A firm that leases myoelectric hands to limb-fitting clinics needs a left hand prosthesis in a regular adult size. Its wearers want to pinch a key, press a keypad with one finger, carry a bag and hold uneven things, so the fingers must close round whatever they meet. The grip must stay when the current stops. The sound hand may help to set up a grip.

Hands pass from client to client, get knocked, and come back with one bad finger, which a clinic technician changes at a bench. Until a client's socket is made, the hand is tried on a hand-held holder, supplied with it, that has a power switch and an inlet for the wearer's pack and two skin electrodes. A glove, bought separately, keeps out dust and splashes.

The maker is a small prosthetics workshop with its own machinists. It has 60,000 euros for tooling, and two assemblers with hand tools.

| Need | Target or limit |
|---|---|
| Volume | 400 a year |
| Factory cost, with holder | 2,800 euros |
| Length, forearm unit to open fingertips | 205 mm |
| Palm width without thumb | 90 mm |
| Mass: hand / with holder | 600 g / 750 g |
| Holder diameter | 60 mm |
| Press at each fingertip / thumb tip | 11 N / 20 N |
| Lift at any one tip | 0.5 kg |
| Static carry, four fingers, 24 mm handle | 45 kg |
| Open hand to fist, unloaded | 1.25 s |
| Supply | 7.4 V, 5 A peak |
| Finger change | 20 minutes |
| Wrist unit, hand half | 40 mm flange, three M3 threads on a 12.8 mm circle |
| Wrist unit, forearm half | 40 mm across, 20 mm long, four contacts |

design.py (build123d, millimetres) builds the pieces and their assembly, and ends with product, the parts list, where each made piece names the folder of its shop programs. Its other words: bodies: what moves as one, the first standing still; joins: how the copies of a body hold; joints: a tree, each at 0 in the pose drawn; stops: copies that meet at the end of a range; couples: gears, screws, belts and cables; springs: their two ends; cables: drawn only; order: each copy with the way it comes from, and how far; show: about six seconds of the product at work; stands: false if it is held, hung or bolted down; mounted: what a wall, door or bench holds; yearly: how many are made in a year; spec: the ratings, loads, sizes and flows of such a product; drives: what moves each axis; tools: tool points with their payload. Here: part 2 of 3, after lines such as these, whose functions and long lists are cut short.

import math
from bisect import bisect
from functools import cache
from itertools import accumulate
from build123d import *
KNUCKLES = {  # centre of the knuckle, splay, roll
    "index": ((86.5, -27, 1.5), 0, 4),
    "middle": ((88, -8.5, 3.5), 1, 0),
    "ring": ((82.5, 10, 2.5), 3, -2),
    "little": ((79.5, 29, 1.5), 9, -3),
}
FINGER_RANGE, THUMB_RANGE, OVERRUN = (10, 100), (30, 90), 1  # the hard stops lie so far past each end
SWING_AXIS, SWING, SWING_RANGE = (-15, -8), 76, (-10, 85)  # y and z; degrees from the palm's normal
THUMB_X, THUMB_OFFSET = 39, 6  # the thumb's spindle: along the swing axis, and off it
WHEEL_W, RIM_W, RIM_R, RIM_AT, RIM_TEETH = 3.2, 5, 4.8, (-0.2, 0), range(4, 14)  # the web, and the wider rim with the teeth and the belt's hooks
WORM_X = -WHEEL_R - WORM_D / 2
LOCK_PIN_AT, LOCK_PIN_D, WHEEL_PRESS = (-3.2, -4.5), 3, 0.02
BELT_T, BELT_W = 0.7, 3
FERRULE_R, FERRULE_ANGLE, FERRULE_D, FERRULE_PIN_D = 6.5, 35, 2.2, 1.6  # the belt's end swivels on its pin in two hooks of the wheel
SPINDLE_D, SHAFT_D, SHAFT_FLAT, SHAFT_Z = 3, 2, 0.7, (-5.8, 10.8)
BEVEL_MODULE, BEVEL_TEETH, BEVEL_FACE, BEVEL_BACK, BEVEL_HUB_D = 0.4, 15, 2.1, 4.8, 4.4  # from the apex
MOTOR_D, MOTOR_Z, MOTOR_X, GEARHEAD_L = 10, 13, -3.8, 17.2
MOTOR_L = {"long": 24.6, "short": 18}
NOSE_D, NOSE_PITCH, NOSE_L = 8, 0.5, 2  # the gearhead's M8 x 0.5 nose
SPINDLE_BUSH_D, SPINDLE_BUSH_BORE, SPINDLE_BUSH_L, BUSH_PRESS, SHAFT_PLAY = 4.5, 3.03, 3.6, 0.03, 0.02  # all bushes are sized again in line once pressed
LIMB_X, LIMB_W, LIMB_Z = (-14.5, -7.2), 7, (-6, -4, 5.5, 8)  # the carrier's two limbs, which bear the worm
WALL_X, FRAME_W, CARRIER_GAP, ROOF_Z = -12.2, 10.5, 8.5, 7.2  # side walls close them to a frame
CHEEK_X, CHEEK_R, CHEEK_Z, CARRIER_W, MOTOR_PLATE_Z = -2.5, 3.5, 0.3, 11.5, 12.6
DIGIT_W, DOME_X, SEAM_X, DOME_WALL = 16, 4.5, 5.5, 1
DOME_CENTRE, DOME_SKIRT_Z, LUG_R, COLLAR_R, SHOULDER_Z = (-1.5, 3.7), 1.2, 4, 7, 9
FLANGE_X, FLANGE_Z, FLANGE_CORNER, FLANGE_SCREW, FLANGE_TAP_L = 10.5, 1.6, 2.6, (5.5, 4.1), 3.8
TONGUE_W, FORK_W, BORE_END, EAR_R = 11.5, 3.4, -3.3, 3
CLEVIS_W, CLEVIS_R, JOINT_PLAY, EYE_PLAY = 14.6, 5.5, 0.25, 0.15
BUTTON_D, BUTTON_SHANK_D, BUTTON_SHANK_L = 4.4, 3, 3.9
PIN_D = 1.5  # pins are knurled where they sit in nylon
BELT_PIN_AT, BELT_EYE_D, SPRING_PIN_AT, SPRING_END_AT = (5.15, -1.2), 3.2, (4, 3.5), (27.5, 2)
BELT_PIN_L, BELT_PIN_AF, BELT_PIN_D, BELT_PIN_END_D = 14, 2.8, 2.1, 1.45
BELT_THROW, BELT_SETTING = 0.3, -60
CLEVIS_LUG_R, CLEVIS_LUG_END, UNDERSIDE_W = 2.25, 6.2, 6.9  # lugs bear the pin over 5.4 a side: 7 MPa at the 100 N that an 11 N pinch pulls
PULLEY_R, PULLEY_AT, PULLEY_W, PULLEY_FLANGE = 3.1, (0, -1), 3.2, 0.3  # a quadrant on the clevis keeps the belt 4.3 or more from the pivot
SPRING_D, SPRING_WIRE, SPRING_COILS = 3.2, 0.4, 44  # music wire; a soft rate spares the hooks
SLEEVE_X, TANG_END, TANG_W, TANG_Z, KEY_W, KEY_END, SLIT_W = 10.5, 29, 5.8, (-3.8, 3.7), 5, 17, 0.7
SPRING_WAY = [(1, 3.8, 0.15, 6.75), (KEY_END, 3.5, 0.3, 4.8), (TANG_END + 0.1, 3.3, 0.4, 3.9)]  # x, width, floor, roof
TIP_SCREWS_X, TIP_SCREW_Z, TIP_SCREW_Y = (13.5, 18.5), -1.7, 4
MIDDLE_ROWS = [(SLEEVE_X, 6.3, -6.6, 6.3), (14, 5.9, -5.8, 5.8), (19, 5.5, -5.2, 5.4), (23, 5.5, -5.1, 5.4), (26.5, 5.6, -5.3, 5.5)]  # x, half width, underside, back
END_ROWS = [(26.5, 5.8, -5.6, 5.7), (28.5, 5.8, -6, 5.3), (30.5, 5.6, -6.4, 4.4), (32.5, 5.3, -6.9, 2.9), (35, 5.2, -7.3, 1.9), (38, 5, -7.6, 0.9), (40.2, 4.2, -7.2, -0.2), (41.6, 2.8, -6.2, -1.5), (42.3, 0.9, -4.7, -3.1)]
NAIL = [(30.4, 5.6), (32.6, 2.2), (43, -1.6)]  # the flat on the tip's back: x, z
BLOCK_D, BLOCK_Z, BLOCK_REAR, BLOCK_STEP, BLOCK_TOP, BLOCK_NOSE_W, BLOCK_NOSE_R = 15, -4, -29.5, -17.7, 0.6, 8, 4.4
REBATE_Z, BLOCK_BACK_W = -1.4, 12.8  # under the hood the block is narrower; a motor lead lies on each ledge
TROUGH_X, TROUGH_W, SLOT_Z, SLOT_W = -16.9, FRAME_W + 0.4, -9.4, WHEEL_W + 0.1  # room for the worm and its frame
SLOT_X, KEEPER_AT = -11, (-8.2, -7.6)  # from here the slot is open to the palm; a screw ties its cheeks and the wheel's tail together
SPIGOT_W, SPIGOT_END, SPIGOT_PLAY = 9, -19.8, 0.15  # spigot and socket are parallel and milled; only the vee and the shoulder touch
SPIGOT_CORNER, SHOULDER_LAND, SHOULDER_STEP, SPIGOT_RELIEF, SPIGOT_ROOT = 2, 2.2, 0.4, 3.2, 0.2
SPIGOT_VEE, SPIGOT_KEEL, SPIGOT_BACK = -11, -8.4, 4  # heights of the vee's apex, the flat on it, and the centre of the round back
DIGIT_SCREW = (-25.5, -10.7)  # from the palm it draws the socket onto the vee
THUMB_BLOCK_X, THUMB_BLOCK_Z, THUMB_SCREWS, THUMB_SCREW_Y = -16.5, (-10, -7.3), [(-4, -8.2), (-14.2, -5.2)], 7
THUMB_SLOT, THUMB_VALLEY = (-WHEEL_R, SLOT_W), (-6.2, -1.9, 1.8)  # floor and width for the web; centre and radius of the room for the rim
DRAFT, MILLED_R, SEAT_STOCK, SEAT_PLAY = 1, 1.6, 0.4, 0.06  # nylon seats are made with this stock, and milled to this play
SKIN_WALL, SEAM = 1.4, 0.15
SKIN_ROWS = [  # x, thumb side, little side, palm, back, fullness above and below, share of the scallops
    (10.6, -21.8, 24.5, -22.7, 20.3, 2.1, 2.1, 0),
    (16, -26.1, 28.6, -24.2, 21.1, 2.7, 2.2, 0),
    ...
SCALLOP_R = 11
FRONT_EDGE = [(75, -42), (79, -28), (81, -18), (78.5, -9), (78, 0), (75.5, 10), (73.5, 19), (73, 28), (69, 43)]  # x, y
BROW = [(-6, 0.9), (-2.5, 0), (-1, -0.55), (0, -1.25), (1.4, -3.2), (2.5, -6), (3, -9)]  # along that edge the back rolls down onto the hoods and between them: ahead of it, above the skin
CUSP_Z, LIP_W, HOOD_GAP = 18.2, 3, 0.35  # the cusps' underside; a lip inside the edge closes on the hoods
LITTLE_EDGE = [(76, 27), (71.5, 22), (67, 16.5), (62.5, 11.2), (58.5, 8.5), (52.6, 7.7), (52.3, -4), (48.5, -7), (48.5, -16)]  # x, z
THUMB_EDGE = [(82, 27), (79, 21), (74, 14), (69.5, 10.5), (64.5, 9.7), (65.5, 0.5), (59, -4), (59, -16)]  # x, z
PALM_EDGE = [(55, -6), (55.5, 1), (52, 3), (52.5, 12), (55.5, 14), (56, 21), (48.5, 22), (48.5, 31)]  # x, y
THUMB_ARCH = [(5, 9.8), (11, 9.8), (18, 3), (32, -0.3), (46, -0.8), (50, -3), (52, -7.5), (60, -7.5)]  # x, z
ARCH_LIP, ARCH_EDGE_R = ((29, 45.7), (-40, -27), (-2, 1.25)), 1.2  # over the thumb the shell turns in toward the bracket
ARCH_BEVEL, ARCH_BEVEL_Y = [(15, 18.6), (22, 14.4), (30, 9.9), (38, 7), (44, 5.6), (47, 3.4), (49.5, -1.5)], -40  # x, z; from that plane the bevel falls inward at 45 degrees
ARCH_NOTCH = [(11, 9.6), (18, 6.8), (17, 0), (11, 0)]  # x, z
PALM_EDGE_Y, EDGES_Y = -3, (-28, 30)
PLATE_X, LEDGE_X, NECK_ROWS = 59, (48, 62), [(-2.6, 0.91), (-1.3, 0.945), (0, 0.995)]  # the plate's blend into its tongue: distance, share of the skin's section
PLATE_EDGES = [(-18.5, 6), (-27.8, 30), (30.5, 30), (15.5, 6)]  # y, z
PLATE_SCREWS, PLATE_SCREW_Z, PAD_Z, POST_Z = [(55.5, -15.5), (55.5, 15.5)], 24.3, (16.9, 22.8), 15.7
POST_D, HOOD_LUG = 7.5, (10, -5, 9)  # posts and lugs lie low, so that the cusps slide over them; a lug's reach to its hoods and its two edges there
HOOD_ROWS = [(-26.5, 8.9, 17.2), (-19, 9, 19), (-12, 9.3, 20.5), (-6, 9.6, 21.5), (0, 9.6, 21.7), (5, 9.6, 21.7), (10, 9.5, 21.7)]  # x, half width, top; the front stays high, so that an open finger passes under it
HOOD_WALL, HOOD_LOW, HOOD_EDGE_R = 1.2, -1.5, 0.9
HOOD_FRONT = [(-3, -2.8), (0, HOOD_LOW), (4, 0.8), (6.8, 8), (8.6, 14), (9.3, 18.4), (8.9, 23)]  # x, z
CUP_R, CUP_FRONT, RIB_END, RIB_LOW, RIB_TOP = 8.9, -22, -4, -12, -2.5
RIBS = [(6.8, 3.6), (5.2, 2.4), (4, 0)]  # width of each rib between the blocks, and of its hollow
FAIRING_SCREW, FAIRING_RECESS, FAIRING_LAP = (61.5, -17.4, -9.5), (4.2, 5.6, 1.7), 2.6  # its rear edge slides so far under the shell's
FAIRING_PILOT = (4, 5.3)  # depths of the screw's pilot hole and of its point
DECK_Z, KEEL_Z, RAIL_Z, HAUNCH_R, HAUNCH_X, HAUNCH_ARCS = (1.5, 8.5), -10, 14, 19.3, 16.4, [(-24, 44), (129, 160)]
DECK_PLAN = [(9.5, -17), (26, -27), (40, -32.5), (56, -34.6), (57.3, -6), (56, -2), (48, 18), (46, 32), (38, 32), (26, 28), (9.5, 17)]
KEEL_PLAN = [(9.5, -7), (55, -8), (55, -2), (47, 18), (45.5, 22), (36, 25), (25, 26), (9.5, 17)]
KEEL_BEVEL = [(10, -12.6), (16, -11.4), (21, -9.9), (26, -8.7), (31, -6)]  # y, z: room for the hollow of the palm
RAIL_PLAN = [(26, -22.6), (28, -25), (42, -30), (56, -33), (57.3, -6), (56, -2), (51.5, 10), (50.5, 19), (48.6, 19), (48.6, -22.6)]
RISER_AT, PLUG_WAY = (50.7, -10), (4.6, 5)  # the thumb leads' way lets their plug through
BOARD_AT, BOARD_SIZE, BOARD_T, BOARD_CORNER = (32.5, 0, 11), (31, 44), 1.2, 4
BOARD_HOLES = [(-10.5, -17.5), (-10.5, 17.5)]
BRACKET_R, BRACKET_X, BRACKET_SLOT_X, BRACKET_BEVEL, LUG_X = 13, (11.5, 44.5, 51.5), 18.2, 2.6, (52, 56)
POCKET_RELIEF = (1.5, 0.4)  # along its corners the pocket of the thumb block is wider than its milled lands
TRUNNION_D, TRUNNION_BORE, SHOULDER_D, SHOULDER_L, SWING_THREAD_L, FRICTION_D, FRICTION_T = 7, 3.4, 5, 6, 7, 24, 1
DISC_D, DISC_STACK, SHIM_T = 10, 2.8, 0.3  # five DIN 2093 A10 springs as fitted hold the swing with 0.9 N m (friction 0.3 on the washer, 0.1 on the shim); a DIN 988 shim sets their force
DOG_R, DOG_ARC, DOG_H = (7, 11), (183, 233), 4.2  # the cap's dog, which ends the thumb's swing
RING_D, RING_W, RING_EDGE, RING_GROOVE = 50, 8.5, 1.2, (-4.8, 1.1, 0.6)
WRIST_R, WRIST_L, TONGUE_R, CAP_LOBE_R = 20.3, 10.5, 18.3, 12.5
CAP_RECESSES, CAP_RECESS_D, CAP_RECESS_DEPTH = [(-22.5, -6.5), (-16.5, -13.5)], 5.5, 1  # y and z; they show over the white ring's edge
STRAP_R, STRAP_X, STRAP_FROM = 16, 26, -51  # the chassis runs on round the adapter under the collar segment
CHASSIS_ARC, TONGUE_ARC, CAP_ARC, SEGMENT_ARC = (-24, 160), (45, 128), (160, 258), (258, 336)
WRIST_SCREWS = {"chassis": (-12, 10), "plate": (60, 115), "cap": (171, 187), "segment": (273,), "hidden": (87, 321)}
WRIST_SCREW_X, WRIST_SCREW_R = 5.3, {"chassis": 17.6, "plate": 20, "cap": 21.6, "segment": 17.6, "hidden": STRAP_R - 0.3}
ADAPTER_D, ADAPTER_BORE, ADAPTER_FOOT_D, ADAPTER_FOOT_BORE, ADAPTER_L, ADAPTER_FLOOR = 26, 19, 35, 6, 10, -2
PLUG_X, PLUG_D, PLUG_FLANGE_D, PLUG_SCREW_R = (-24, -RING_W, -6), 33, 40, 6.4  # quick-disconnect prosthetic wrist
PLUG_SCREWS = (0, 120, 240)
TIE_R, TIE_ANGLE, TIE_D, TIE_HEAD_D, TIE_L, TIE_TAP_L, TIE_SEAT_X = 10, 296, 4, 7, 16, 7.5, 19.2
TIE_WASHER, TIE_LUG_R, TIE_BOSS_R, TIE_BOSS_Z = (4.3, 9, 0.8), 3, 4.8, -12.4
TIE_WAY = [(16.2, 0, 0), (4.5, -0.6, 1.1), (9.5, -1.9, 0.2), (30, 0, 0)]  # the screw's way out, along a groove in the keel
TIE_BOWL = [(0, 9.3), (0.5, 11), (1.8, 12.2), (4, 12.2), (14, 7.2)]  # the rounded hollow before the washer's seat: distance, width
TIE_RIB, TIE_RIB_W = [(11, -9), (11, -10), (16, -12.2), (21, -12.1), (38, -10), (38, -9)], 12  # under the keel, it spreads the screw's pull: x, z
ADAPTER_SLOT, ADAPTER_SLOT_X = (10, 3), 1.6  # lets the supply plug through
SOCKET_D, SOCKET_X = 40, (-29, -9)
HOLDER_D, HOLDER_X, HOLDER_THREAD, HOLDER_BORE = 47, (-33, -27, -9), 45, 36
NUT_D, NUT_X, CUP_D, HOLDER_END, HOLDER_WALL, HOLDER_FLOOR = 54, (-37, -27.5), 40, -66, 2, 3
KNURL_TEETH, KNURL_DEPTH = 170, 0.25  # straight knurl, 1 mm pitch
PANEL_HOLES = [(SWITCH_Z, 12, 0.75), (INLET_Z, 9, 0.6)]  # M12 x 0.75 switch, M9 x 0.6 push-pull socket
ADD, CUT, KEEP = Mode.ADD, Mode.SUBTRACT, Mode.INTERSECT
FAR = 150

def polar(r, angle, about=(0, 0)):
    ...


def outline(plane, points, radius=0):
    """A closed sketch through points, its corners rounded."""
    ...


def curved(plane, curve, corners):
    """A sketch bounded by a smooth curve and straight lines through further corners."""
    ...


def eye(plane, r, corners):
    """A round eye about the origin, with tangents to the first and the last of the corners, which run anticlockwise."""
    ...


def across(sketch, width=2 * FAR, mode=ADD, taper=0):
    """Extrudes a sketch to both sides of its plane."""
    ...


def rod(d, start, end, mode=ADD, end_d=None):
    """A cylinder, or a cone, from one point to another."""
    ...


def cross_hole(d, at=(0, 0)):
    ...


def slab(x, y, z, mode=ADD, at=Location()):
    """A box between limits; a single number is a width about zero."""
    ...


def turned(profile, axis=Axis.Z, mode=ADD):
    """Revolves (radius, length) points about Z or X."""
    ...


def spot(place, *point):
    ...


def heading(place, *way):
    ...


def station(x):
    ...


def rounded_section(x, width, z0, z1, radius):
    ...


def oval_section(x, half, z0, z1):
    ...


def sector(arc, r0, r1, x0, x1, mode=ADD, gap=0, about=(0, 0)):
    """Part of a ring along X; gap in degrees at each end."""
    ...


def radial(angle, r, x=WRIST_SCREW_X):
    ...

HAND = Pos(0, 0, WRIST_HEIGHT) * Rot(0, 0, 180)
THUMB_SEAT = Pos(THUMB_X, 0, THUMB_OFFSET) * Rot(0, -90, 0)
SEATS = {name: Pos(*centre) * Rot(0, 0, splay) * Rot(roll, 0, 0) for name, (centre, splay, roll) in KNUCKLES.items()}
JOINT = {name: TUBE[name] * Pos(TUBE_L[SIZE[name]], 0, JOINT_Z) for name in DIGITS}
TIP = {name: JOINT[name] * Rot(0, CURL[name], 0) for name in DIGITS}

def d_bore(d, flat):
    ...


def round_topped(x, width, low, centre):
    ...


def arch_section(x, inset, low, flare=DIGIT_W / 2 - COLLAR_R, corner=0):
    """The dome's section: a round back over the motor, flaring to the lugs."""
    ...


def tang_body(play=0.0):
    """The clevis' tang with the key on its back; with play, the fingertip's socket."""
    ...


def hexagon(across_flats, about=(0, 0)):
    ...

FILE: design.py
@cache
def make_belt_pin():
    """The hexagon keeps its setting. To reset it, or to free the belt, it is pushed out by its thin end."""
    end, shoulder = BELT_PIN_L / 2, PULLEY_W / 2
    with BuildPart() as part:
        extrude(outline(Plane.XY.offset(-end), hexagon(BELT_PIN_AF)), end - shoulder)
        turned([(0, -end), (BELT_PIN_AF / 2 - 0.2, -end), (BELT_PIN_AF / 2 + 0.3, 0.5 - end), (BELT_PIN_AF / 2 + 0.3, -shoulder - 0.4), (BELT_PIN_AF / 2 - 0.1, -shoulder), (0, -shoulder)], mode=KEEP)
        rod(BELT_PIN_D, (BELT_THROW, 0, -shoulder - 0.2), (BELT_THROW, 0, shoulder))
        rod(BELT_PIN_END_D, (0, 0, shoulder), (0, 0, end))
        chamfer(part.edges().sort_by(Axis.Z)[-1], 0.3)
    return part.part


@cache
def fingertip_room():
    socket = tang_body(0.08)
    with BuildPart() as part:
        add(socket)
        loft([rounded_section(*row, 1.4) for row in SPRING_WAY[1:]], ruled=True)
        loft([rounded_section(TANG_END, 4.8, -3.2, 2.6, 1.8), rounded_section(32, 4.2, -3.1, 1.2, 1.5), rounded_section(38.5, 3.2, -3, -1.2, 0.8)], ruled=True)  # coring
    return part.part


@cache
def make_fingertip():
    room = fingertip_room()
    with BuildPart() as part:
        loft([oval_section(*row) for row in MIDDLE_ROWS])
        loft([oval_section(*row) for row in END_ROWS])
        add(room, mode=CUT)
        across(outline(Plane.XZ, [*NAIL, (NAIL[-1][0], NAIL[0][1])]), DIGIT_W, CUT, -2 * DRAFT)
        slab((0, SLEEVE_X + 0.7), UNDERSIDE_W, (-FAR, -2.6), CUT)  # clears the tube's boss in a fist
        for x in TIP_SCREWS_X:
            rod(2.2, (x, 0, TIP_SCREW_Z), (x, TIP_SCREW_Y, TIP_SCREW_Z), CUT)
            rod(4, (x, TIP_SCREW_Y, TIP_SCREW_Z), (x, 8, TIP_SCREW_Z), CUT, 4.2)
    return part.part


BUTTON_H, BUTTON_R = (CLEVIS_W - TONGUE_W) / 2, BUTTON_SHANK_D / 2 + 0.04
BUTTON_PROFILE = [(BUTTON_R - 0.3, -BUTTON_SHANK_L), (BUTTON_R, 0.6 - BUTTON_SHANK_L), (BUTTON_R, 0), (BUTTON_D / 2, 0), (BUTTON_D / 2, BUTTON_H - 0.3), (BUTTON_D / 2 - 0.3, BUTTON_H)]


@cache
def make_pivot_button():
    with BuildPart() as part:
        turned([(0, -BUTTON_SHANK_L), *BUTTON_PROFILE, (0, BUTTON_H)])
    return part.part


def spring_ends(name):
    """The spring's hooks lie on a pin in the tube and a pin in the tang."""
    a, b = Vector(spot(JOINT[name], SPRING_PIN_AT[0], 0, SPRING_PIN_AT[1])), Vector(spot(TIP[name], SPRING_END_AT[0], 0, SPRING_END_AT[1]))
    step = (b - a).normalized() * PIN_D / 2
    return a + step, b - step


def spring_length(name):
    a, b = spring_ends(name)
    return round((b - a).length, 2)


def return_spring(name):
    with BuildPart() as part:
        Cylinder(SPRING_D / 2, spring_length(name), align=(Align.CENTER, Align.CENTER, Align.MIN))
        Hole(SPRING_D / 2 - SPRING_WIRE)
    return part.part


@cache
def make_return_spring():
    return return_spring("index")


@cache
def make_stretched_return_spring():
    return return_spring("ring")


# ---------------------------------------------------------------- knuckle blocks
def spigot_section(x, play=0.0, inset=0.0):
    """The chassis' spigot, or with play the block's socket: the vee's flanks stay where they are, and centre the finger."""
    half, keel, apex = SPIGOT_W / 2 - inset + play, SPIGOT_KEEL + inset - play, SPIGOT_VEE + inset * math.sqrt(2)
    with BuildSketch(station(x)) as sketch:
        with BuildLine():
            back = CenterArc((0, SPIGOT_BACK), half, 0, 180)
            Polyline(back @ 1, (-half, apex + half), (apex - keel, keel), (keel - apex, keel), (half, apex + half), back @ 0)
        make_face()
        fillet(sketch.vertices().sort_by(Axis.Y)[:4], (MILLED_R if play else SPIGOT_CORNER) - inset)
    return sketch.sketch


def block_section():
    """The block's rear face, with which it stands on the chassis."""
    with BuildSketch(station(BLOCK_REAR)) as sketch:
        with Locations((0, BLOCK_Z)):
            Circle(BLOCK_D / 2)
        with Locations((0, REBATE_Z)):
            Rectangle(FAR, FAR, align=(Align.CENTER, Align.MIN), mode=CUT)
        with Locations((0, (BLOCK_Z + SPIGOT_BACK) / 2)):
            SlotCenterToCenter(SPIGOT_BACK - BLOCK_Z, BLOCK_BACK_W, rotation=90)
    return sketch.sketch


SOCKET_END = SPIGOT_END + 0.4


@cache
def block_socket(stock=0.0):
    with BuildPart() as part:
        loft([spigot_section(x, SPIGOT_PLAY, inset) for x, inset in ((BLOCK_REAR, -0.4), (BLOCK_REAR + 0.4 + stock / 2, stock / 2), (SOCKET_END, stock))], ruled=True)
    return part.part


def block_floor(x0, x1, width, z):
    return outline(Plane.XY.offset(z), [(x0, -width / 2), (x1, -width / 2), (x1, width / 2), (x0, width / 2)], 0.5)


def block_nose(mode=ADD):
    bottom = BLOCK_Z - BLOCK_D / 2
    corners = [(-6.2, 0.3), (-6.9, -5.3), (-16, bottom + 1.3), (-10.4, bottom + 0.2), (-7.5, bottom + 0.4), (-4.5, bottom + 1.2), *chin(FINGER_RANGE[1], 2.5)]
    across(eye(Plane.XZ, BLOCK_NOSE_R, corners), BLOCK_NOSE_W, mode, DRAFT)


@cache
def block_trough():
    """The trough for the carrier, whose floor stops the opening finger, the pocket for the wheel's rim, and the slot for its web."""
    with BuildPart() as part:
        extrude(block_floor(TROUGH_X, -BLOCK_NOSE_R, TROUGH_W, LIMB_Z[0]), 20, taper=-DRAFT)
        slab(FAR, FAR, (-FAR, LIMB_Z[0]), CUT, Rot(0, FINGER_RANGE[0] - OVERRUN, 0))
        block_nose(CUT)
        extrude(block_floor(SLOT_X, -BLOCK_NOSE_R, RIM_W + 0.4, -3), 17, taper=-DRAFT)
        extrude(block_floor(TROUGH_X + 0.2, 8, SLOT_W - 0.05, -12), 26, taper=-0.6)
        slab((-FAR, SLOT_X), FAR, (-FAR, SLOT_Z), CUT)
    return part.part


def flexed(angle, *points):
    """Points of the digit's side view, as the block sees them."""
    return [spot(Rot(0, angle, 0), x, 0, z)[::2] for x, z in points]


def chin(angle, length):
    """The face on which the tube's flange stops the closing digit."""
    return flexed(angle + OVERRUN, (SEAM_X + length, FLANGE_Z + length / 30), (SEAM_X - 0.9, FLANGE_Z - 0.03))


@cache
def digit_screw_hole():
    x, z = DIGIT_SCREW
    with BuildPart() as part:
        rod(3.2, (x, 0, z), (x, 0, SPIGOT_KEEL + 0.2))
        rod(6.8, (x, 0, z - 0.04), (x, 0, z + 1.76), end_d=3.2)
        rod(6.8, (x, 0, z - 0.04), (x, 0, -FAR))
    return part.part


@cache
def make_knuckle_block(stock=0.0):
    hollows = [block_socket(stock), block_trough(), digit_screw_hole()]
    with BuildPart() as part:
        extrude(block_section(), -BLOCK_REAR, dir=(1, 0, 0))
        across(outline(Plane.XZ, [(-40, -13), (-11.5, -13), (-8, -8), (-5.4, -2.6), (-5.4, BLOCK_TOP), (BLOCK_STEP + 0.2, BLOCK_TOP), (BLOCK_STEP - 0.2, 12), (-40, 12)]), BLOCK_D + 2, KEEP, DRAFT)
        block_nose()
        add(hollows, mode=CUT)
        cross_hole(SPINDLE_D)
        cross_hole(LOCK_PIN_D, LOCK_PIN_AT)
        x, z = KEEPER_AT
        cross_hole(1.3, KEEPER_AT)
        rod(3.8, (x, BLOCK_NOSE_W / 2, z), (x, FAR, z), CUT)
    return part.part


THUMB_SOLE = [(THUMB_BLOCK_X, THUMB_BLOCK_Z[1]), (-THUMB_OFFSET, THUMB_BLOCK_Z[0])]  # the block is seated on its pocket's floor


def thumb_block_profile():
    x, z, r = THUMB_VALLEY
    foot, crest = flexed(THUMB_RANGE[0] - OVERRUN, (LIMB_X[1] + 2, LIMB_Z[0]), (WORM_X - 2, LIMB_Z[0]))  # the carrier stops on this ramp
    (front, _), throat = chin(THUMB_RANGE[1], -THUMB_BLOCK_Z[0] - SEAM_X)
    with BuildSketch() as sketch:
        add(eye(Plane.XY, BLOCK_NOSE_R, [(x + r, z), foot, crest, (THUMB_BLOCK_X, crest[1]), *THUMB_SOLE, (front, THUMB_BLOCK_Z[0]), throat]))
        fillet(sketch.vertices().sort_by_distance(throat)[0], MILLED_R)
        with Locations((x, z)):
            Circle(r, mode=CUT)
    return sketch.sketch


@cache
def make_thumb_block():
    with BuildPart() as part:
        across(Plane.XZ * thumb_block_profile(), BLOCK_NOSE_W)
        slab((THUMB_SLOT[0], FAR), THUMB_SLOT[1], FAR, CUT)
        cross_hole(SPINDLE_D)
        cross_hole(LOCK_PIN_D, LOCK_PIN_AT)
        for x, z in THUMB_SCREWS:  # tapped M2 over half the width
            cross_hole(2, (x, z))
            rod(2.1, (x, 0, z), (x, -FAR, z), CUT)
    return part.part


# ---------------------------------------------------------------- covers
def scallop(y):
    """How far the back dips between the knuckles, and toward the outer ones."""
    centres = [centre for centre, _, _ in KNUCKLES.values()]
    y, crest = min(max(y, centres[0][1]), centres[-1][1]), max(z for _, _, z in centres)
    return -0.6 * math.log(sum(math.exp(-((y - at) ** 2 / 2 / SCALLOP_R + 0.6 * (crest - z)) / 0.6) for _, at, z in centres))


def skin_section(k, inset):
    """Section k of the palm's skin, or of a surface parallel to it."""
    x, y0, y1, z0, z1, upper, lower, valley = SKIN_ROWS[k]
    before, after = SKIN_ROWS[max(k - 1, 0)], SKIN_ROWS[min(k + 1, len(SKIN_ROWS) - 1)]
    rise = [(after[i] - before[i]) / (after[0] - before[0]) for i in range(1, 5)]
    fine = []
    for step in range(1441):
        c, s = polar(1, step / 4 - 135)
        power = 2 / (upper if s > 0 else lower)
        y, z = (y1 if c > 0 else y0) * abs(c) ** power, (z1 if s > 0 else z0) * abs(s) ** power
        if s > 0:
            z -= valley * z / z1 * scallop(y)
        fine.append(Vector(x, y, z))
    run = [0, *accumulate((b - a).length for a, b in zip(fine, fine[1:]))]
    top, points = run[560], []
    for length in [*(top * i / 24 for i in range(24)), *(top + (run[-1] - top) * i / 48 for i in range(48))]:
        i = bisect(run, length) - 1
        along = (fine[i + 1] - fine[i]).normalized()
        inward = Vector(0, -along.Z, along.Y)
        lean = rise[inward.Y < 0] * inward.Y + rise[2 + (inward.Z < 0)] * inward.Z
        points.append(fine[i] + along * (length - run[i]) + inward * inset * math.hypot(1, lean))
    return Face(Wire([Edge.make_spline(points, periodic=True, parameters=list(range(73)))]))


@cache
def skin(inset=0.0):
    with BuildPart() as part:
        loft([skin_section(k, inset) for k in range(len(SKIN_ROWS))])
    return part.part


@cache
def plate_zone(grow):
    with BuildPart() as part:
        extrude(outline(station(0), [(y + math.copysign(grow, y), z) for y, z in PLATE_EDGES]), PLATE_X + grow)
    return part.part


@cache
def ledge():
    """The strip of the shell that lies under the plate's front edge."""
    outer, seat, inner, zone = skin(SKIN_WALL / 2), skin(SKIN_WALL + SEAM), skin(2 * SKIN_WALL), plate_zone(SEAM)
    with BuildPart() as rebate:
        add(zone)
        add(seat, mode=CUT)
    with BuildPart() as part:
        slab(LEDGE_X, 56, (15, 30))
        add(outer, mode=KEEP)
        add(inner, mode=CUT)
        add(rebate.part, mode=CUT)
    return part.part


def back_height(x, y):
    """The skin's height on the back of the hand."""
    k = bisect([row[0] for row in SKIN_ROWS], x)
    before, after = SKIN_ROWS[k - 1:k + 1]
    _, y0, y1, _, z1, upper, _, valley = (a + (b - a) * (x - before[0]) / (after[0] - before[0]) for a, b in zip(before, after))
    return (1 - (y / (y1 if y > 0 else y0)) ** upper) ** (1 / upper) * (z1 - valley * scallop(y))


@cache
def before_brow():
    """All that lies ahead of the shell's rounded front."""
    edge, sections = Edge.make_spline([Vector(point) for point in FRONT_EDGE]), []
    for x, y, _ in edge.positions([k / 28 for k in range(29)]):
        z = back_height(x + BROW[1][0], min(max(y, EDGES_Y[0]), EDGES_Y[1]))
        sections.append(Pos(x, y, z) * curved(Plane.XZ, BROW, [(BROW[-1][0], -50), (30, -50), (30, 5), (BROW[0][0], 5)]))
    with BuildPart() as part:
        loft(sections)
    return part.part


@cache
def make_back_shell():
    """Its front edge lies round each hood and runs out in a cusp between each two."""
    outer, inner, zone, strip, ahead, hood = skin(), skin(SKIN_WALL), plate_zone(SEAM), ledge(), before_brow(), hood_body(-HOOD_GAP)
    beyond = lambda edge: [*edge, (FAR, edge[-1][1]), (FAR, edge[0][1])]
    thumb, little = (Plane.XZ.offset(-y) for y in EDGES_Y)
    bevel = curved(Plane.XZ.offset(-ARCH_BEVEL_Y), ARCH_BEVEL, [(ARCH_BEVEL[-1][0], -5), (ARCH_BEVEL[0][0], -5)])
    with BuildPart() as room:
        add(inner)
        slab(*ARCH_LIP, CUT)
        extrude(Pos(0, 0, SKIN_WALL * math.sqrt(2)) * bevel, 26, dir=(0, 1, -1), mode=CUT)
        for plane, edge, way in ((Plane.XY.offset(CUSP_Z), FRONT_EDGE, (0, 0, 1)), (little, LITTLE_EDGE[:5], (0, 1, 0)), (thumb, THUMB_EDGE[:4], (0, -1, 0))):
            extrude(Pos(-LIP_W, 0) * curved(plane, edge, beyond(edge)[-2:]), FAR, dir=way, mode=CUT)
    with BuildPart() as part:
        add(outer)
        add(room.part, mode=CUT)
        extrude(outline(Plane.XY, beyond([(PALM_EDGE[0][0], -29), *PALM_EDGE]), 0.8), -FAR, mode=CUT)
        extrude(curved(little, LITTLE_EDGE[:5], beyond(LITTLE_EDGE)[5:]), FAR, dir=(0, 1, 0), mode=CUT)
        extrude(curved(thumb, THUMB_EDGE[:4], beyond(THUMB_EDGE)[4:]), FAR, dir=(0, -1, 0), mode=CUT)
        extrude(outline(Plane.XZ.offset(-PALM_EDGE_Y), [*THUMB_ARCH, (THUMB_ARCH[-1][0], -40), (THUMB_ARCH[0][0], -40)], 2.5), FAR, mode=CUT)
        over_thumb = lambda p: THUMB_ARCH[1][0] < p.X < THUMB_ARCH[-1][0] - 2 and p.Y < SWING_AXIS[0] and p.Z < THUMB_ARCH[1][1] - 1
        outside = part.faces().sort_by_distance((PLATE_X, 0, 40))[0]
        fillet([edge for edge in outside.edges() if over_thumb(edge.center())], ARCH_EDGE_R)
        add(ahead, mode=CUT)
        for seat in SEATS.values():
            add(seat * hood, mode=CUT)
        extrude(bevel, 28, dir=(0, 1, -1), mode=CUT)
        extrude(outline(Plane.XZ, ARCH_NOTCH), FAR, mode=CUT)
        rod(2 * BRACKET_R + 1, (0, *SWING_AXIS), (LUG_X[0], *SWING_AXIS), CUT)
        add(zone, mode=CUT)
        add(strip)
        for x, y in PLATE_SCREWS:
            rod(10, (x, y, PAD_Z[1] - 1.5), (x, y, PAD_Z[1] + 1.5))
            rod(POST_D - 1, (x, y, PAD_Z[0]), (x, y, PAD_Z[1]))
            rod(7.6, (x, y, PAD_Z[1]), (x, y, PLATE_SCREW_Z + 0.8), CUT)
            rod(2.9, (x, y, 0), (x, y, FAR), CUT)
    return part.part


@cache
def make_back_plate():
    outer, middle, inner, zone = skin(), skin(SKIN_WALL / 2), skin(SKIN_WALL), plate_zone(0)
    with BuildPart() as bosses:
        for x, y in PLATE_SCREWS:
            rod(6.9, (x, y, PAD_Z[1]), (x, y, 30))
        sector(TONGUE_ARC, TONGUE_R, 26, SKIN_ROWS[0][0], SKIN_ROWS[0][0] + SKIN_WALL, gap=0.4)
        add(middle, mode=KEEP)
    root = Pos(-SKIN_ROWS[0][0]) * skin_section(0, 0)
    sections = [Pos(SKIN_ROWS[0][0] + back) * scale(root, share, about=(0, 0, 0)) for back, share in NECK_ROWS]
    with BuildPart() as neck:
        loft(sections)
        sector(TONGUE_ARC, TONGUE_R, FAR, 0, FAR, KEEP, gap=0.4)
    with BuildPart() as part:
        add(outer)
        add(inner, mode=CUT)
        add(zone, mode=KEEP)
        add([bosses.part, neck.part])
        sector(TONGUE_ARC, TONGUE_R, WRIST_R - 0.1, SEAM, SKIN_ROWS[0][0], gap=0.4)
        for x, y in PLATE_SCREWS:
            rod(5.2, (x, y, PLATE_SCREW_Z), (x, y, FAR), CUT)
            rod(2.9, (x, y, 0), (x, y, FAR), CUT)
        for angle in WRIST_SCREWS["plate"]:
            r = WRIST_SCREW_R["plate"]
            rod(2.4, radial(angle, 10), radial(angle, 30), CUT)
            rod(2, radial(angle, r - 1.24), radial(angle, r + 1), CUT, 6.48)
    return part.part


@cache
def hood_body(inset):
    """One knuckle hood as a solid, the room in it, or the room round it."""
    rows = [(x, half - inset, top - inset) for x, half, top in HOOD_ROWS]
    with BuildPart() as part:
        loft([Pos(0, 0, top - MOTOR_Z - COLLAR_R + DIGIT_W / 2 - half) * arch_section(x, DIGIT_W / 2 - half, -25) for x, half, top in rows])
        if inset:
            for face in (part.faces().sort_by(Axis.X)[0], part.faces().sort_by(Axis.X)[-1]):
                extrude(face, 9)
        else:
            extrude(curved(Plane.XZ.offset(DIGIT_W), HOOD_FRONT, [(-40, HOOD_FRONT[-1][1]), (-40, HOOD_FRONT[0][1])]), 2 * DIGIT_W, dir=(0, 1, 0), mode=KEEP)
            brow = max(part.faces(), key=lambda face: face.normal_at().X)
            fillet(brow.edges().sort_by(Axis.Z)[1:], HOOD_EDGE_R)
        if inset <= 0:
            slab(FAR, FAR, (-FAR, HOOD_LOW), CUT)
    return part.part

@cache
def make_knuckle_hoods():
    hood, room = hood_body(0), hood_body(HOOD_WALL)
    reach, inboard, outboard = HOOD_LUG
    with BuildPart() as part:
        for seat in SEATS.values():
            add(seat * hood)
        for (x, y), way in zip(PLATE_SCREWS, SIDES):
            corners = [(0, -POST_D / 2), (reach, inboard), (reach, outboard), (reach / 2, outboard), (0, POST_D / 2)]
            extrude(outline(Plane.XY.offset(POST_Z), [(x + along, y + way * out) for along, out in corners]), PAD_Z[0] - POST_Z)
        for seat in SEATS.values():
            add(seat * room, mode=CUT)
        for x, y in PLATE_SCREWS:
            rod(POST_D, (x, y, POST_Z), (x, y, PAD_Z[0]))
            rod(POST_D - 0.4, (x, y, PAD_Z[0]), (x, y, FAR), CUT)
            rod(POST_D + 1.5, (x, y, -FAR), (x, y, POST_Z), CUT)
            rod(2.9, (x, y, 0), (x, y, FAR), CUT)
    return part.part


@cache
def make_palm_fairing():
    """Half cups over the digit screws, and ribs between the blocks; it goes on from the palm."""
    seats = list(SEATS.values())
    x, y, z = FAIRING_SCREW
    length, width, depth = FAIRING_RECESS
    thumb, little = THUMB_EDGE[-2][0], LITTLE_EDGE[-2][0]
    shell = outline(Plane.XY, [(0, -FAR), (thumb, -FAR), (thumb, EDGES_Y[0]), (PALM_EDGE[0][0], EDGES_Y[0]), *PALM_EDGE[:-1], (little, EDGES_Y[1]), (little, FAR), (0, FAR)])
    with BuildPart() as part:
        for seat in seats:
            rod(2 * CUP_R, spot(seat, BLOCK_REAR + SEAM, 0, BLOCK_Z), spot(seat, CUP_FRONT, 0, BLOCK_Z))
        for a, b, (rib, hollow) in zip(seats, seats[1:], RIBS):
            place = Pos((a.position + b.position) / 2) * Rot(0, 0, (a.orientation.Z + b.orientation.Z) / 2)
            rear = BLOCK_REAR + abs(a.position.X - b.position.X) / 2 + 1
            across(place * outline(Plane.XZ, [(rear, RIB_LOW), (RIB_END, RIB_LOW), (RIB_END, RIB_TOP), (rear, RIB_TOP)], 1), rib)
            if hollow:
                slab((CUP_FRONT + 1, RIB_END - 1.6), hollow, (-FAR, RIB_LOW + 2), CUT, place)
        extrude(Pos(x, y) * block_floor(-length / 2 - 1, length / 2 + 1, width + 2.4, z - depth), depth + 3)
        slab(length, width, (-FAR, z), CUT, Pos(x, y))
        slab((-FAR, 2.8), 5.6, (z + 1, FAR), CUT, Pos(x, y))  # room for the chassis' tongue
        rod(2.2, (x, y, -FAR), (x, y, FAR), CUT)
        across(Pos(-FAIRING_LAP, 0) * shell, mode=CUT)
        for seat in seats:
            rod(BLOCK_D + 0.3, spot(seat, BLOCK_REAR - 10, 0, BLOCK_Z), spot(seat, 10, 0, BLOCK_Z), CUT)
            slab(FAR, BLOCK_D + 0.6, (BLOCK_Z, FAR), CUT, seat)
            slab(FAR, 2 * CUP_R + 0.6, (HOOD_LOW - SEAM, FAR), CUT, seat)
            slab((-LUG_R - FAIRING_LAP - 1, FAR), DIGIT_W + 0.6, (-LUG_R - 2, FAR), CUT, seat)
    return part.part


# ---------------------------------------------------------------- chassis and thumb base
def wrist_screw_holes(name, head_d, d=2.9):
    for angle in WRIST_SCREWS[name]:
        rod(d, radial(angle, 10), radial(angle, 40), CUT)
        rod(head_d, radial(angle, WRIST_SCREW_R[name]), radial(angle, 40), CUT)


def board_posts():
    return [(BOARD_AT[0] + x, BOARD_AT[1] + y) for x, y in BOARD_HOLES]


TIE_AT = polar(TIE_R, TIE_ANGLE)
COLLAR_BORE = ADAPTER_D + SEAT_PLAY


@cache
def finger_seat():
    """A spigot on the raised land of its shoulder."""
    with BuildPart() as part:
        extrude(spigot_section(BLOCK_REAR, 0, -SHOULDER_LAND), SHOULDER_STEP + 1, dir=(-1, 0, 0))
        extrude(spigot_section(BLOCK_REAR), SPIGOT_END - BLOCK_REAR, dir=(1, 0, 0))
        land = part.faces().filter_by(Plane.YZ).sort_by(Axis.X)[1]
        fillet(land.inner_wires()[0].edges(), SPIGOT_ROOT)
        chamfer(part.faces().sort_by(Axis.X)[-1].edges(), 0.5)
    return part.part


@cache
def tie_groove():
    """The seat of the tie screw's washer, and the way of the screw and of the key that drives it."""
    places = list(accumulate(map(Vector, [(TIE_SEAT_X, *TIE_AT), *TIE_WAY])))
    section = lambda at, ahead, width: Pos(ahead, at.Y) * round_topped(at.X, width, -20, at.Z)
    with BuildPart() as part:
        loft([section(places[0], *row) for row in TIE_BOWL], ruled=True)
        loft([section(at, TIE_D / 2, TIE_HEAD_D + 1.4) for at in places], ruled=True)
        loft([section(at, 1 - TIE_L, TIE_HEAD_D + 0.4) for at in places[1:]], ruled=True)
        rod(TIE_WASHER[0] + 0.2, (0, *TIE_AT), (FAR, *TIE_AT))
    return part.part


@cache
def make_chassis():
    low, high = DECK_Z
    y, z = SWING_AXIS
    spigot, groove = finger_seat(), tie_groove()
    with BuildSketch(station(ADAPTER_L)) as boss:
        with Locations(TIE_AT):
            add(eye(Plane.XY, TIE_BOSS_R, [(10, KEEL_Z - TIE_AT[1]), (10, low - TIE_AT[1]), (-TIE_BOSS_R - 2, low - TIE_AT[1])]))
    with BuildPart() as shoulder:
        extrude(boss.sketch, TIE_SEAT_X - ADAPTER_L)
        sector((180, 360), ADAPTER_D / 2 - 0.3, 30, 0, WRIST_L + 0.2, CUT)
        slab(FAR, FAR, (-FAR, TIE_BOSS_Z), CUT)  # the shell slides on past this flat
    with BuildPart() as part:
        sector(CHASSIS_ARC, ADAPTER_D / 2, WRIST_R, 0, WRIST_L, gap=0.2)
        sector(TONGUE_ARC, TONGUE_R, FAR, 0, WRIST_L, CUT)
        strap = [(0, 9), (0, STRAP_R), (WRIST_L + 0.6, STRAP_R), (STRAP_X, 9)]
        revolve(outline(Plane.XY.rotated((STRAP_FROM, 0, 0)), strap), Axis.X, -STRAP_FROM)
        for arc in HAUNCH_ARCS:
            sector(arc, ADAPTER_D / 2, HAUNCH_R, WRIST_L, HAUNCH_X, gap=0.2)
        for plan, z0, z1 in ((DECK_PLAN, low, high), (KEEL_PLAN, KEEL_Z, low), (RAIL_PLAN, high, RAIL_Z)):
            extrude(outline(Plane.XY.offset(z0), plan, 0.6), z1 - z0)
        slab((LUG_X[0], 55.5), (-30, 0), (-8, high))
        slab((46, 56.4), (-34.2, -26), (-3, high))
        sector((CHASSIS_ARC[1] - 0.2, STRAP_FROM + 360), 5, 30, 0, WRIST_L + 0.2, CUT)
        sector((STRAP_FROM - 1, CHASSIS_ARC[0] + 0.2), STRAP_R, 30, 0, WRIST_L + 0.2, CUT)
        add(shoulder.part)
        extrude(outline(Plane.XZ.offset(-TIE_AT[0]), TIE_RIB), TIE_RIB_W, dir=(0, 1, 0))
        for at in PLATE_SCREWS:  # posts for the plate
            rod(POST_D, (*at, 11), (*at, POST_Z))
            across(outline(Plane.XZ.offset(-at[1]), [(48.7, high), (50.5, high), (at[0], 11), (at[0], POST_Z), (48.7, POST_Z)]), POST_D - 1.5)
            rod(3.5, (*at, POST_Z), (*at, POST_Z - 5), CUT)
        for seat in SEATS.values():
            rod(2 * CUP_R + 1.6, spot(seat, BLOCK_REAR - SHOULDER_STEP, 0, BLOCK_Z), spot(seat, 0, 0, BLOCK_Z), CUT)
        slab((-7, 2.5), 5, (1, 8.5), at=Pos(*FAIRING_SCREW))  # tongue for the fairing's screw
        pilot, point = (spot(Pos(*FAIRING_SCREW), 0, 0, depth) for depth in FAIRING_PILOT)
        rod(1.6, FAIRING_SCREW, pilot, CUT)
        rod(1.6, pilot, point, CUT, 0.7)
        for seat in SEATS.values():
            forward, floor = Vector(heading(seat, 1, 0, 0)), seat * Pos(-SHOULDER_STEP, 0, 0)
            extrude(floor * spigot_section(BLOCK_REAR, 0, -SPIGOT_RELIEF), 20, dir=forward, mode=CUT)
            extrude(floor * block_section(), 8 - SHOULDER_STEP, dir=-forward)
            add(seat * spigot)
            rod(4, spot(seat, DIGIT_SCREW[0], 0, SPIGOT_KEEL - 1), spot(seat, DIGIT_SCREW[0], 0, SPIGOT_KEEL + 7), CUT)
        extrude(outline(station(HAUNCH_X), [*KEEL_BEVEL, (KEEL_BEVEL[-1][0], -20)]), PALM_EDGE[-1][0] - HAUNCH_X - 1, mode=CUT)
        slab(BOARD_SIZE[0] + 1.2, BOARD_SIZE[1] + 1.2, (high, RAIL_Z), CUT, Pos(BOARD_AT[0] + 0.01, BOARD_AT[1]))
        rod(TRUNNION_D + 4.6, (LUG_X[0], y, z), (LUG_X[1], y, z))
        rod(2 * BRACKET_R + 1.4, (0, y, z), (LUG_X[0], y, z), CUT)
        slab((20, LUG_X[0]), (-FAR, y), (-FAR, low), CUT)
        rod(COLLAR_BORE, (0, 0, 0), (ADAPTER_L, 0, 0), CUT)
        sector((0, 180), 1, COLLAR_BORE / 2 + SEAT_STOCK, ADAPTER_L - 0.5, WRIST_L, CUT)  # the adapter's end bears on the palm side only
        rod(COLLAR_BORE + 1, (0, 0, 0), (0.5, 0, 0), CUT, COLLAR_BORE)
        add(groove, mode=CUT)
        rod(TRUNNION_D + 0.3, (LUG_X[0], y, z), (LUG_X[1] + 0.4, y, z), CUT)
        slab(*PLUG_WAY, (z, FAR), CUT, Pos(*RISER_AT))
        for x, y in board_posts():
            rod(6.5, (x, y, high), (x, y, BOARD_AT[2]))
            rod(3, (x, y, BOARD_AT[2]), (x, y, BOARD_AT[2] - 4), CUT)
            rod(3, (x + 22, y * 0.7, high), (x + 22, y * 0.7, BOARD_AT[2]))  # rests under the motor plugs
        extrude(outline(Plane.XY.offset(low + 1), [(WRIST_L - 2, -3), (17, -3), (17, 7.5), (WRIST_L - 2, 7.5)], 1), high - low, mode=CUT)  # window for the wrist leads
        wrist_screw_holes("hidden", 6.2, 3.4)  # under plate and segment
        sector((CHASSIS_ARC[0] + 2, 20), WRIST_R - 0.7, FAR, 1.2, WRIST_L - 1, CUT)
        wrist_screw_holes("chassis", 5.3)
        for angle in WRIST_SCREWS["plate"]:
            rod(2.4, radial(angle, 10), radial(angle, 30), CUT)
    return part.part


@cache
def make_collar_segment():
    angle, = WRIST_SCREWS["segment"]
    with BuildPart() as part:
        sector(SEGMENT_ARC, ADAPTER_D / 2, WRIST_R, 0, WRIST_L, gap=0.2)
        sector((STRAP_FROM - 1, 0), 5, STRAP_R + 0.3, 0, WRIST_L, CUT)
        rod(6.8, radial(WRIST_SCREWS["hidden"][1], 10), radial(WRIST_SCREWS["hidden"][1], STRAP_R + 2), CUT)
        slab((WRIST_SCREW_X - 2.9, WRIST_SCREW_X + 2.9), (WRIST_SCREW_R["segment"], FAR), 5.8, CUT, Rot(angle, 0, 0))
        wrist_screw_holes("segment", 5.3)
    return part.part


@cache
def make_thumb_cap():
    """The white part of the wrist collar, which carries the rear of the thumb's swing axis."""
    toward = math.degrees(math.atan2(SWING_AXIS[1], SWING_AXIS[0]))
    spread = math.degrees(math.acos((WRIST_R - CAP_LOBE_R) / math.hypot(*SWING_AXIS)))
    with BuildPart() as part:
        with BuildSketch(station(0)):
            Circle(WRIST_R)
            with Locations(SWING_AXIS):
                Circle(CAP_LOBE_R)
            Polygon(polar(WRIST_R, toward - spread), polar(CAP_LOBE_R, toward - spread, SWING_AXIS), polar(CAP_LOBE_R, toward + spread, SWING_AXIS), polar(WRIST_R, toward + spread), align=None)
        extrude(amount=WRIST_L)
        fillet(part.faces().sort_by(Axis.X)[0].edges(), 1.5)
        sector(CAP_ARC, ADAPTER_D / 2, 40, 0, WRIST_L, KEEP, gap=0.2)
        sector(DOG_ARC, *DOG_R, WRIST_L, WRIST_L + DOG_H, about=SWING_AXIS)
        rod(5, (WRIST_L, *SWING_AXIS), (WRIST_L - 9, *SWING_AXIS), CUT)
        for at in CAP_RECESSES:
            rod(CAP_RECESS_D, (0, *at), (CAP_RECESS_DEPTH, *at), CUT)
        wrist_screw_holes("cap", 5.3)
    return part.part


SWING_SEAT_X = WRIST_L + SHOULDER_L - DISC_STACK - SHIM_T


def thumb_pocket(inset=0.0):
    """Side view of the thumb block's pocket in the bracket; with an inset, of its lands."""
    with BuildSketch(Plane.XZ) as sketch:
        add(outline(Plane.XY, [*THUMB_SOLE, (20, THUMB_BLOCK_Z[0]), (20, 2 + inset), (THUMB_BLOCK_X, 2 + inset)]))
        if inset:
            offset(amount=-inset, kind=Kind.INTERSECTION)
    return THUMB_SEAT * sketch.sketch


POCKET_W = BLOCK_NOSE_W + SEAT_PLAY


@cache
def make_thumb_bracket():
    """Its axis is X; the thumb stands toward +Z. A driver reaches the swing screw through the hollow trunnion."""
    rear, shoulder, front = BRACKET_X
    width, r = DIGIT_W + 0.7, TRUNNION_D / 2
    frame = flexed(THUMB_RANGE[0] - OVERRUN, (LIMB_X[0] - 0.4, LIMB_Z[0] - 0.4), (LIMB_X[1], LIMB_Z[0] - 0.4), (1.2, -CHEEK_R - 0.3), (1.2, 4), (LIMB_X[0] - 0.4, 4))
    with BuildPart() as part:
        turned([(0, rear), (BRACKET_R - 0.6, rear), (BRACKET_R, rear + 0.6), (BRACKET_R, shoulder), (BRACKET_R - 1.2, shoulder + 3.5), (BRACKET_R - 4.5, front),
                (r, front), (r, LUG_X[1] - 0.5), (r - 0.5, LUG_X[1]), (0, LUG_X[1])], Axis.X)
        across(outline(Plane.XZ, [(THUMB_X - 2, 20), (THUMB_X + 3, THUMB_OFFSET + 3), (THUMB_X + 4, THUMB_OFFSET - 1.2), (60, THUMB_OFFSET - 1.2), (60, 20)], 2), mode=CUT)
        extrude(rounded_section(BRACKET_SLOT_X, width, 1.6 - BRACKET_R, 40, 6.8), THUMB_X - 1 - BRACKET_SLOT_X, mode=CUT)
        across(outline(Plane.XZ, [(BRACKET_SLOT_X - BRACKET_BEVEL, BRACKET_R), (BRACKET_SLOT_X, BRACKET_R - BRACKET_BEVEL), (BRACKET_SLOT_X, 2 * BRACKET_R)]), mode=CUT)
        rod(2 * LUG_R + 2, (THUMB_X, -width / 2, THUMB_OFFSET), (THUMB_X, width / 2, THUMB_OFFSET), CUT)
        slab((THUMB_X - 2, THUMB_X + 5), width, (THUMB_OFFSET - 1.2, FAR), CUT)
        across(THUMB_SEAT * outline(Plane.XZ, frame), FRAME_W + 0.6, CUT)
        across(thumb_pocket(), POCKET_W, CUT)
        across(thumb_pocket() - thumb_pocket(POCKET_RELIEF[0]), POCKET_W + 2 * POCKET_RELIEF[1], CUT)
        slab((THUMB_X - 1 - PLUG_WAY[1], THUMB_X - 1), PLUG_WAY[0], (-FAR, 0), CUT)  # window and groove for the leads
        slab((THUMB_X - 2, FAR), 2.4, (-FAR, 1.4 - BRACKET_R), CUT)
        for x, z in THUMB_SCREWS:
            cross_hole(2.1, spot(THUMB_SEAT, x, 0, z)[::2])
            rod(4.2, spot(THUMB_SEAT, x, THUMB_SCREW_Y, z), spot(THUMB_SEAT, x, FAR, z), CUT)
        sector([end + swing - 180 for end, swing in zip(DOG_ARC, SWING_RANGE)], DOG_R[0] - 0.3, DOG_R[1] + 0.3, 0, WRIST_L + DOG_H + 0.5, CUT, -0.2)
        rod(SHOULDER_D + 0.2, (0, 0, 0), (SWING_SEAT_X, 0, 0), CUT)
        rod(DISC_D + 0.6, (SWING_SEAT_X, 0, 0), (BRACKET_SLOT_X, 0, 0), CUT)
        rod(TRUNNION_BORE, (THUMB_X, 0, 0), (FAR, 0, 0), CUT)
    return part.part


@cache
def make_friction_washer():
    with BuildPart() as part:
        Cylinder(FRICTION_D / 2, FRICTION_T, align=(Align.CENTER, Align.CENTER, Align.MIN))
        Hole(SHOULDER_D / 2 + 0.15)
        across(outline(Plane.XY, [polar(r, DOG_ARC[end] + 6 * end - 3) for r, end in ((DOG_R[0] - 0.2, 0), (FRICTION_D, 0), (FRICTION_D, 1), (DOG_R[0] - 0.2, 1))], MILLED_R), mode=CUT)  # the dog keeps it from turning
    return part.part


# ---------------------------------------------------------------- wrist and holder
ADAPTER_PROFILE = [(ADAPTER_FOOT_BORE / 2, PLUG_X[2]), (ADAPTER_FOOT_D / 2 - 0.5, PLUG_X[2]), (ADAPTER_FOOT_D / 2, PLUG_X[2] + 0.5), (ADAPTER_FOOT_D / 2, 0), (ADAPTER_D / 2, 0), (ADAPTER_D / 2, ADAPTER_L - 0.6),
                   (ADAPTER_D / 2 - 0.6, ADAPTER_L), (ADAPTER_FOOT_BORE / 2, ADAPTER_L)]
ADAPTER_TAPS = [(angle, {"plate": 2, "hidden": 3}.get(name, 2.5)) for name, angles in WRIST_SCREWS.items() for angle in angles]
ON_WRIST = HAND * Plane.YZ.location


def adapter_pocket():
    """The bore, with the lug for the tie screw."""
    with BuildSketch(Plane.XY.offset(ADAPTER_FLOOR)) as sketch:
        Circle(ADAPTER_BORE / 2)
        with Locations(TIE_AT):
            Circle(TIE_LUG_R, mode=CUT)
        fillet(sketch.vertices().sort_by_distance(TIE_AT)[:2], TIE_LUG_R + 0.2)
    return sketch.sketch


@cache
def make_wrist_adapter():
    with BuildPart() as part:
        turned(ADAPTER_PROFILE)
        extrude(adapter_pocket(), FAR, mode=CUT)
        rod(TIE_D, (*TIE_AT, ADAPTER_L), (*TIE_AT, ADAPTER_L - TIE_TAP_L), CUT)
        rod(3.3, (*TIE_AT, ADAPTER_L), (*TIE_AT, ADAPTER_L - TIE_TAP_L - 1.5), CUT)
        for angle, d in ADAPTER_TAPS:
            rod(d, (0, 0, WRIST_SCREW_X), (*polar(ADAPTER_D, angle), WRIST_SCREW_X), CUT)
        with Locations(*[polar(PLUG_SCREW_R, angle) for angle in PLUG_SCREWS]):
            Hole(3.4 / 2)
        with BuildSketch():
            with Locations((ADAPTER_SLOT_X, 0)):
                SlotCenterToCenter(*ADAPTER_SLOT, rotation=90)
        extrude(amount=PLUG_X[2], mode=CUT)
    return part.part


@cache
def make_wrist_ring():
    r, bore, recess = RING_D / 2, ADAPTER_FOOT_D / 2 + 0.1, PLUG_FLANGE_D / 2 + 0.2
    at, width, depth = RING_GROOVE
    with BuildPart() as part:
        turned([(recess, -RING_W), (r, -RING_W), (r, 0), (bore, 0), (bore, PLUG_X[2]), (recess, PLUG_X[2])])
        fillet([e for e in part.edges().filter_by(GeomType.CIRCLE) if e.radius > r - 0.1], RING_EDGE)
        turned([(r - depth, at), (r + 1, at), (r + 1, at + width), (r - depth, at + width)], mode=CUT)
    return part.part


@cache
def make_holder_sleeve():
    rear, shoulder, front = HOLDER_X
    r, thread, seat, bore = HOLDER_D / 2, HOLDER_THREAD / 2, SOCKET_D / 2 + 0.05, HOLDER_BORE / 2
    with BuildPart() as part:
        turned([(bore, rear), (thread - 0.7, rear), (thread, rear + 0.7), (thread, shoulder - 2), (thread - 0.8, shoulder - 2), (thread - 0.8, shoulder), (r, shoulder), (r, front - 0.5), (r - 0.5, front),
                (seat + 0.5, front), (seat, front - 0.5), (seat, SOCKET_X[0]), (bore, SOCKET_X[0])])
    return part.part


CUP_FLANGE_X = HOLDER_X[0] - HOLDER_WALL


@cache
def make_holder_nut():
    """A knurled union nut, M45 x 1."""
    rear, front = NUT_X
    r, thread, bore = NUT_D / 2, HOLDER_THREAD / 2, CUP_D / 2 + 0.2
    with BuildPart() as part:
        turned([(bore, rear), (r - 1, rear), (r, rear + 1), (r, front - 1), (r - 1, front), (thread, front), (thread, CUP_FLANGE_X + 2), (thread + 0.2, CUP_FLANGE_X + 2), (thread + 0.2, CUP_FLANGE_X), (bore, CUP_FLANGE_X)])
        with BuildSketch(Plane.XY.offset(rear)):
            with PolarLocations(r, KNURL_TEETH):
                RegularPolygon(KNURL_DEPTH, 4)
        extrude(amount=front - rear, mode=CUT)
    return part.part


@cache
def make_holder_cup():
    r, flange, bore = CUP_D / 2, HOLDER_THREAD / 2 - 0.8, HOLDER_BORE / 2
    with BuildPart() as part:
        turned([(0, HOLDER_END), (r - 1, HOLDER_END), (r, HOLDER_END + 1), (r, CUP_FLANGE_X), (flange, CUP_FLANGE_X), (flange, HOLDER_X[0]), (bore, HOLDER_X[0]), (bore, HOLDER_END + HOLDER_FLOOR), (0, HOLDER_END + HOLDER_FLOOR)])
        for z, d, _ in PANEL_HOLES:
            with Locations((0, z, HOLDER_END)):
                Hole(d / 2)
    return part.part


@cache
def make_controller():
    with BuildPart() as part:
        with BuildSketch():
            RectangleRounded(*BOARD_SIZE, BOARD_CORNER)
            with Locations(*BOARD_HOLES):
                Circle(2.2 / 2, mode=CUT)
        extrude(amount=BOARD_T)
    return part.part


# ---------------------------------------------------------------- bought parts
def gearmotor(size):
    """Coreless 10 mm motor with a 64:1 planetary gearhead; the nose points to -X."""
    r, end = MOTOR_D / 2, GEARHEAD_L + MOTOR_L[size]
    with BuildPart() as part:
        turned([(SHAFT_D / 2, -NOSE_L), (NOSE_D / 2, -NOSE_L), (NOSE_D / 2, 0), (r, 0), (r, GEARHEAD_L - 0.5), (r - 0.2, GEARHEAD_L - 0.5), (r - 0.2, GEARHEAD_L + 0.5), (r, GEARHEAD_L + 0.5),
                (r, end - 0.4), (r - 0.4, end), (0, end), (0, 5), (SHAFT_D / 2, 5)], Axis.X)
        for way in (-1, 1):
            slab((end, end + 0.8), (way * 2.9, way * 4.1), 0.4)
    return part.part


@cache
def make_gearmotor():
    return gearmotor("long")


@cache
def make_short_gearmotor():
    return gearmotor("short")


@cache
def make_output_shaft():
    """From the bevels' apex."""
    with BuildPart() as part:
        rod(SHAFT_D - SHAFT_PLAY, (0, 0, WORM_X - MOTOR_X - 4.95), (0, 0, -BEVEL_FACE - 0.1))
        slab((SHAFT_FLAT - 0.02, FAR), FAR, (-BEVEL_BACK, FAR), CUT)
    return part.part


@cache
def make_bevel_gear():
    """Mitre gear with a D-bore; its apex is the origin."""
    pitch_r, step = BEVEL_MODULE * BEVEL_TEETH / 2, 360 / BEVEL_TEETH
    cone = lambda modules: math.tan(math.pi / 4 + math.atan(modules * BEVEL_MODULE / pitch_r / math.sqrt(2)))
    flank = [(cone(-1.25), 6.6), (cone(-0.5), 6.4), (cone(0), 5.5), (cone(0.5), 4.1), (cone(1), 2.2)]
    tooth = [*((r, -a) for r, a in flank), *flank[::-1]]
    heel = pitch_r - BEVEL_MODULE / math.sqrt(2)
    with BuildPart() as part:
        loft([outline(Plane.XY.offset(-h), [polar(r * h, k * step + a) for k in range(BEVEL_TEETH) for r, a in tooth]) for h in (1.5, pitch_r + 0.7)], ruled=True)
        turned([(0, -BEVEL_FACE - 0.2), (1.8, -BEVEL_FACE - 0.2), (2.4, -1.7), (2 * pitch_r - heel + 0.5, 0.5 - heel), (pitch_r - 0.6, -pitch_r - 0.6), (0, -pitch_r - 0.6)], mode=KEEP)
        rod(BEVEL_HUB_D, (0, 0, -BEVEL_BACK), (0, 0, -pitch_r - 0.6))
        across(d_bore(SHAFT_D, SHAFT_FLAT), mode=CUT)
    return part.part


def cross_recess(top, size):
    for plane in (Plane.XZ, Plane.YZ):
        across(outline(plane, [(-size / 2, top + 0.01), (size / 2, top + 0.01), (size / 8, top - size / 2.4), (-size / 8, top - size / 2.4)]), size / 4.5, CUT)


def hex_socket(top, across_flats, depth):
    extrude(outline(Plane.XY.offset(top), hexagon(across_flats)), -depth, mode=CUT)


@cache
def screw(d, length, head_d, head_h, kind="pan"):
    """ISO 7045 pan, tapping, ISO 7380 button, ISO 4762 cap or ISO 10642 countersunk screw."""
    r, rim = d / 2, head_d / 2
    point = [(0.1 * d, -length), (r, 0.8 * d - length)] if kind == "tapping" else [(0.38 * d, -length), (r, 0.12 * d - length)]
    heads = {
        "cap": [(r, 0), (rim, 0), (rim, 0.9 * head_h), (0.91 * rim, head_h), (0, head_h)],
        "button": [(r, 0), (rim, 0), (rim, 0.15 * head_h), (0.75 * rim, 0.65 * head_h), (0.45 * rim, head_h), (0, head_h)],
        "sunk": [(r, -head_h), (rim, 0), (0, 0)],
    }
    pan = [(r, 0), (rim, 0), (rim, 0.45 * head_h), (0.86 * rim, 0.78 * head_h), (0.6 * rim, head_h), (0, head_h)]
    with BuildPart() as part:
        turned([(0, -length), *point, *heads.get(kind, pan)])
        if kind in heads:
            hex_socket(heads[kind][-1][1], 0.83 * d if kind == "cap" else 0.66 * d, 0.55 * head_h)
        else:
            cross_recess(head_h, 1.15 * rim)
    return part.part


@cache
def dowel(d, length):
    """ISO 2338."""
    with BuildPart() as part:
        Cylinder(d / 2, length, align=(Align.CENTER, Align.CENTER, Align.MIN))
        chamfer(part.edges().filter_by(GeomType.CIRCLE), d / 10)
    return part.part


@cache
def sleeve(bore, outside, z0, z1):
    """A washer or a threaded insert."""
    with BuildPart() as part:
        turned([(bore / 2, z0), (outside / 2, z0), (outside / 2, z1), (bore / 2, z1)])
    return part.part


@cache
def make_belt_ferrule():
    """The belt's end at the wheel: its cord lies round a hardened pin, potted between the pin's two free ends."""
    with BuildPart() as part:
        Cylinder(FERRULE_PIN_D / 2, RIM_W)
        chamfer(part.edges().filter_by(GeomType.CIRCLE), 0.1)
        Cylinder(FERRULE_D / 2, BELT_W)
    return part.part


@cache
def make_swing_screw():
    r, tip = SHOULDER_D / 2, -SHOULDER_L - SWING_THREAD_L
    with BuildPart() as part:
        turned([(0, tip), (1.6, tip), (2, tip + 0.4), (2, -SHOULDER_L), (r, -SHOULDER_L), (r, 0), (4.5, 0), (4.5, 1.5), (4, 2), (0, 2)])
        hex_socket(2, 2.5, 1.8)
    return part.part
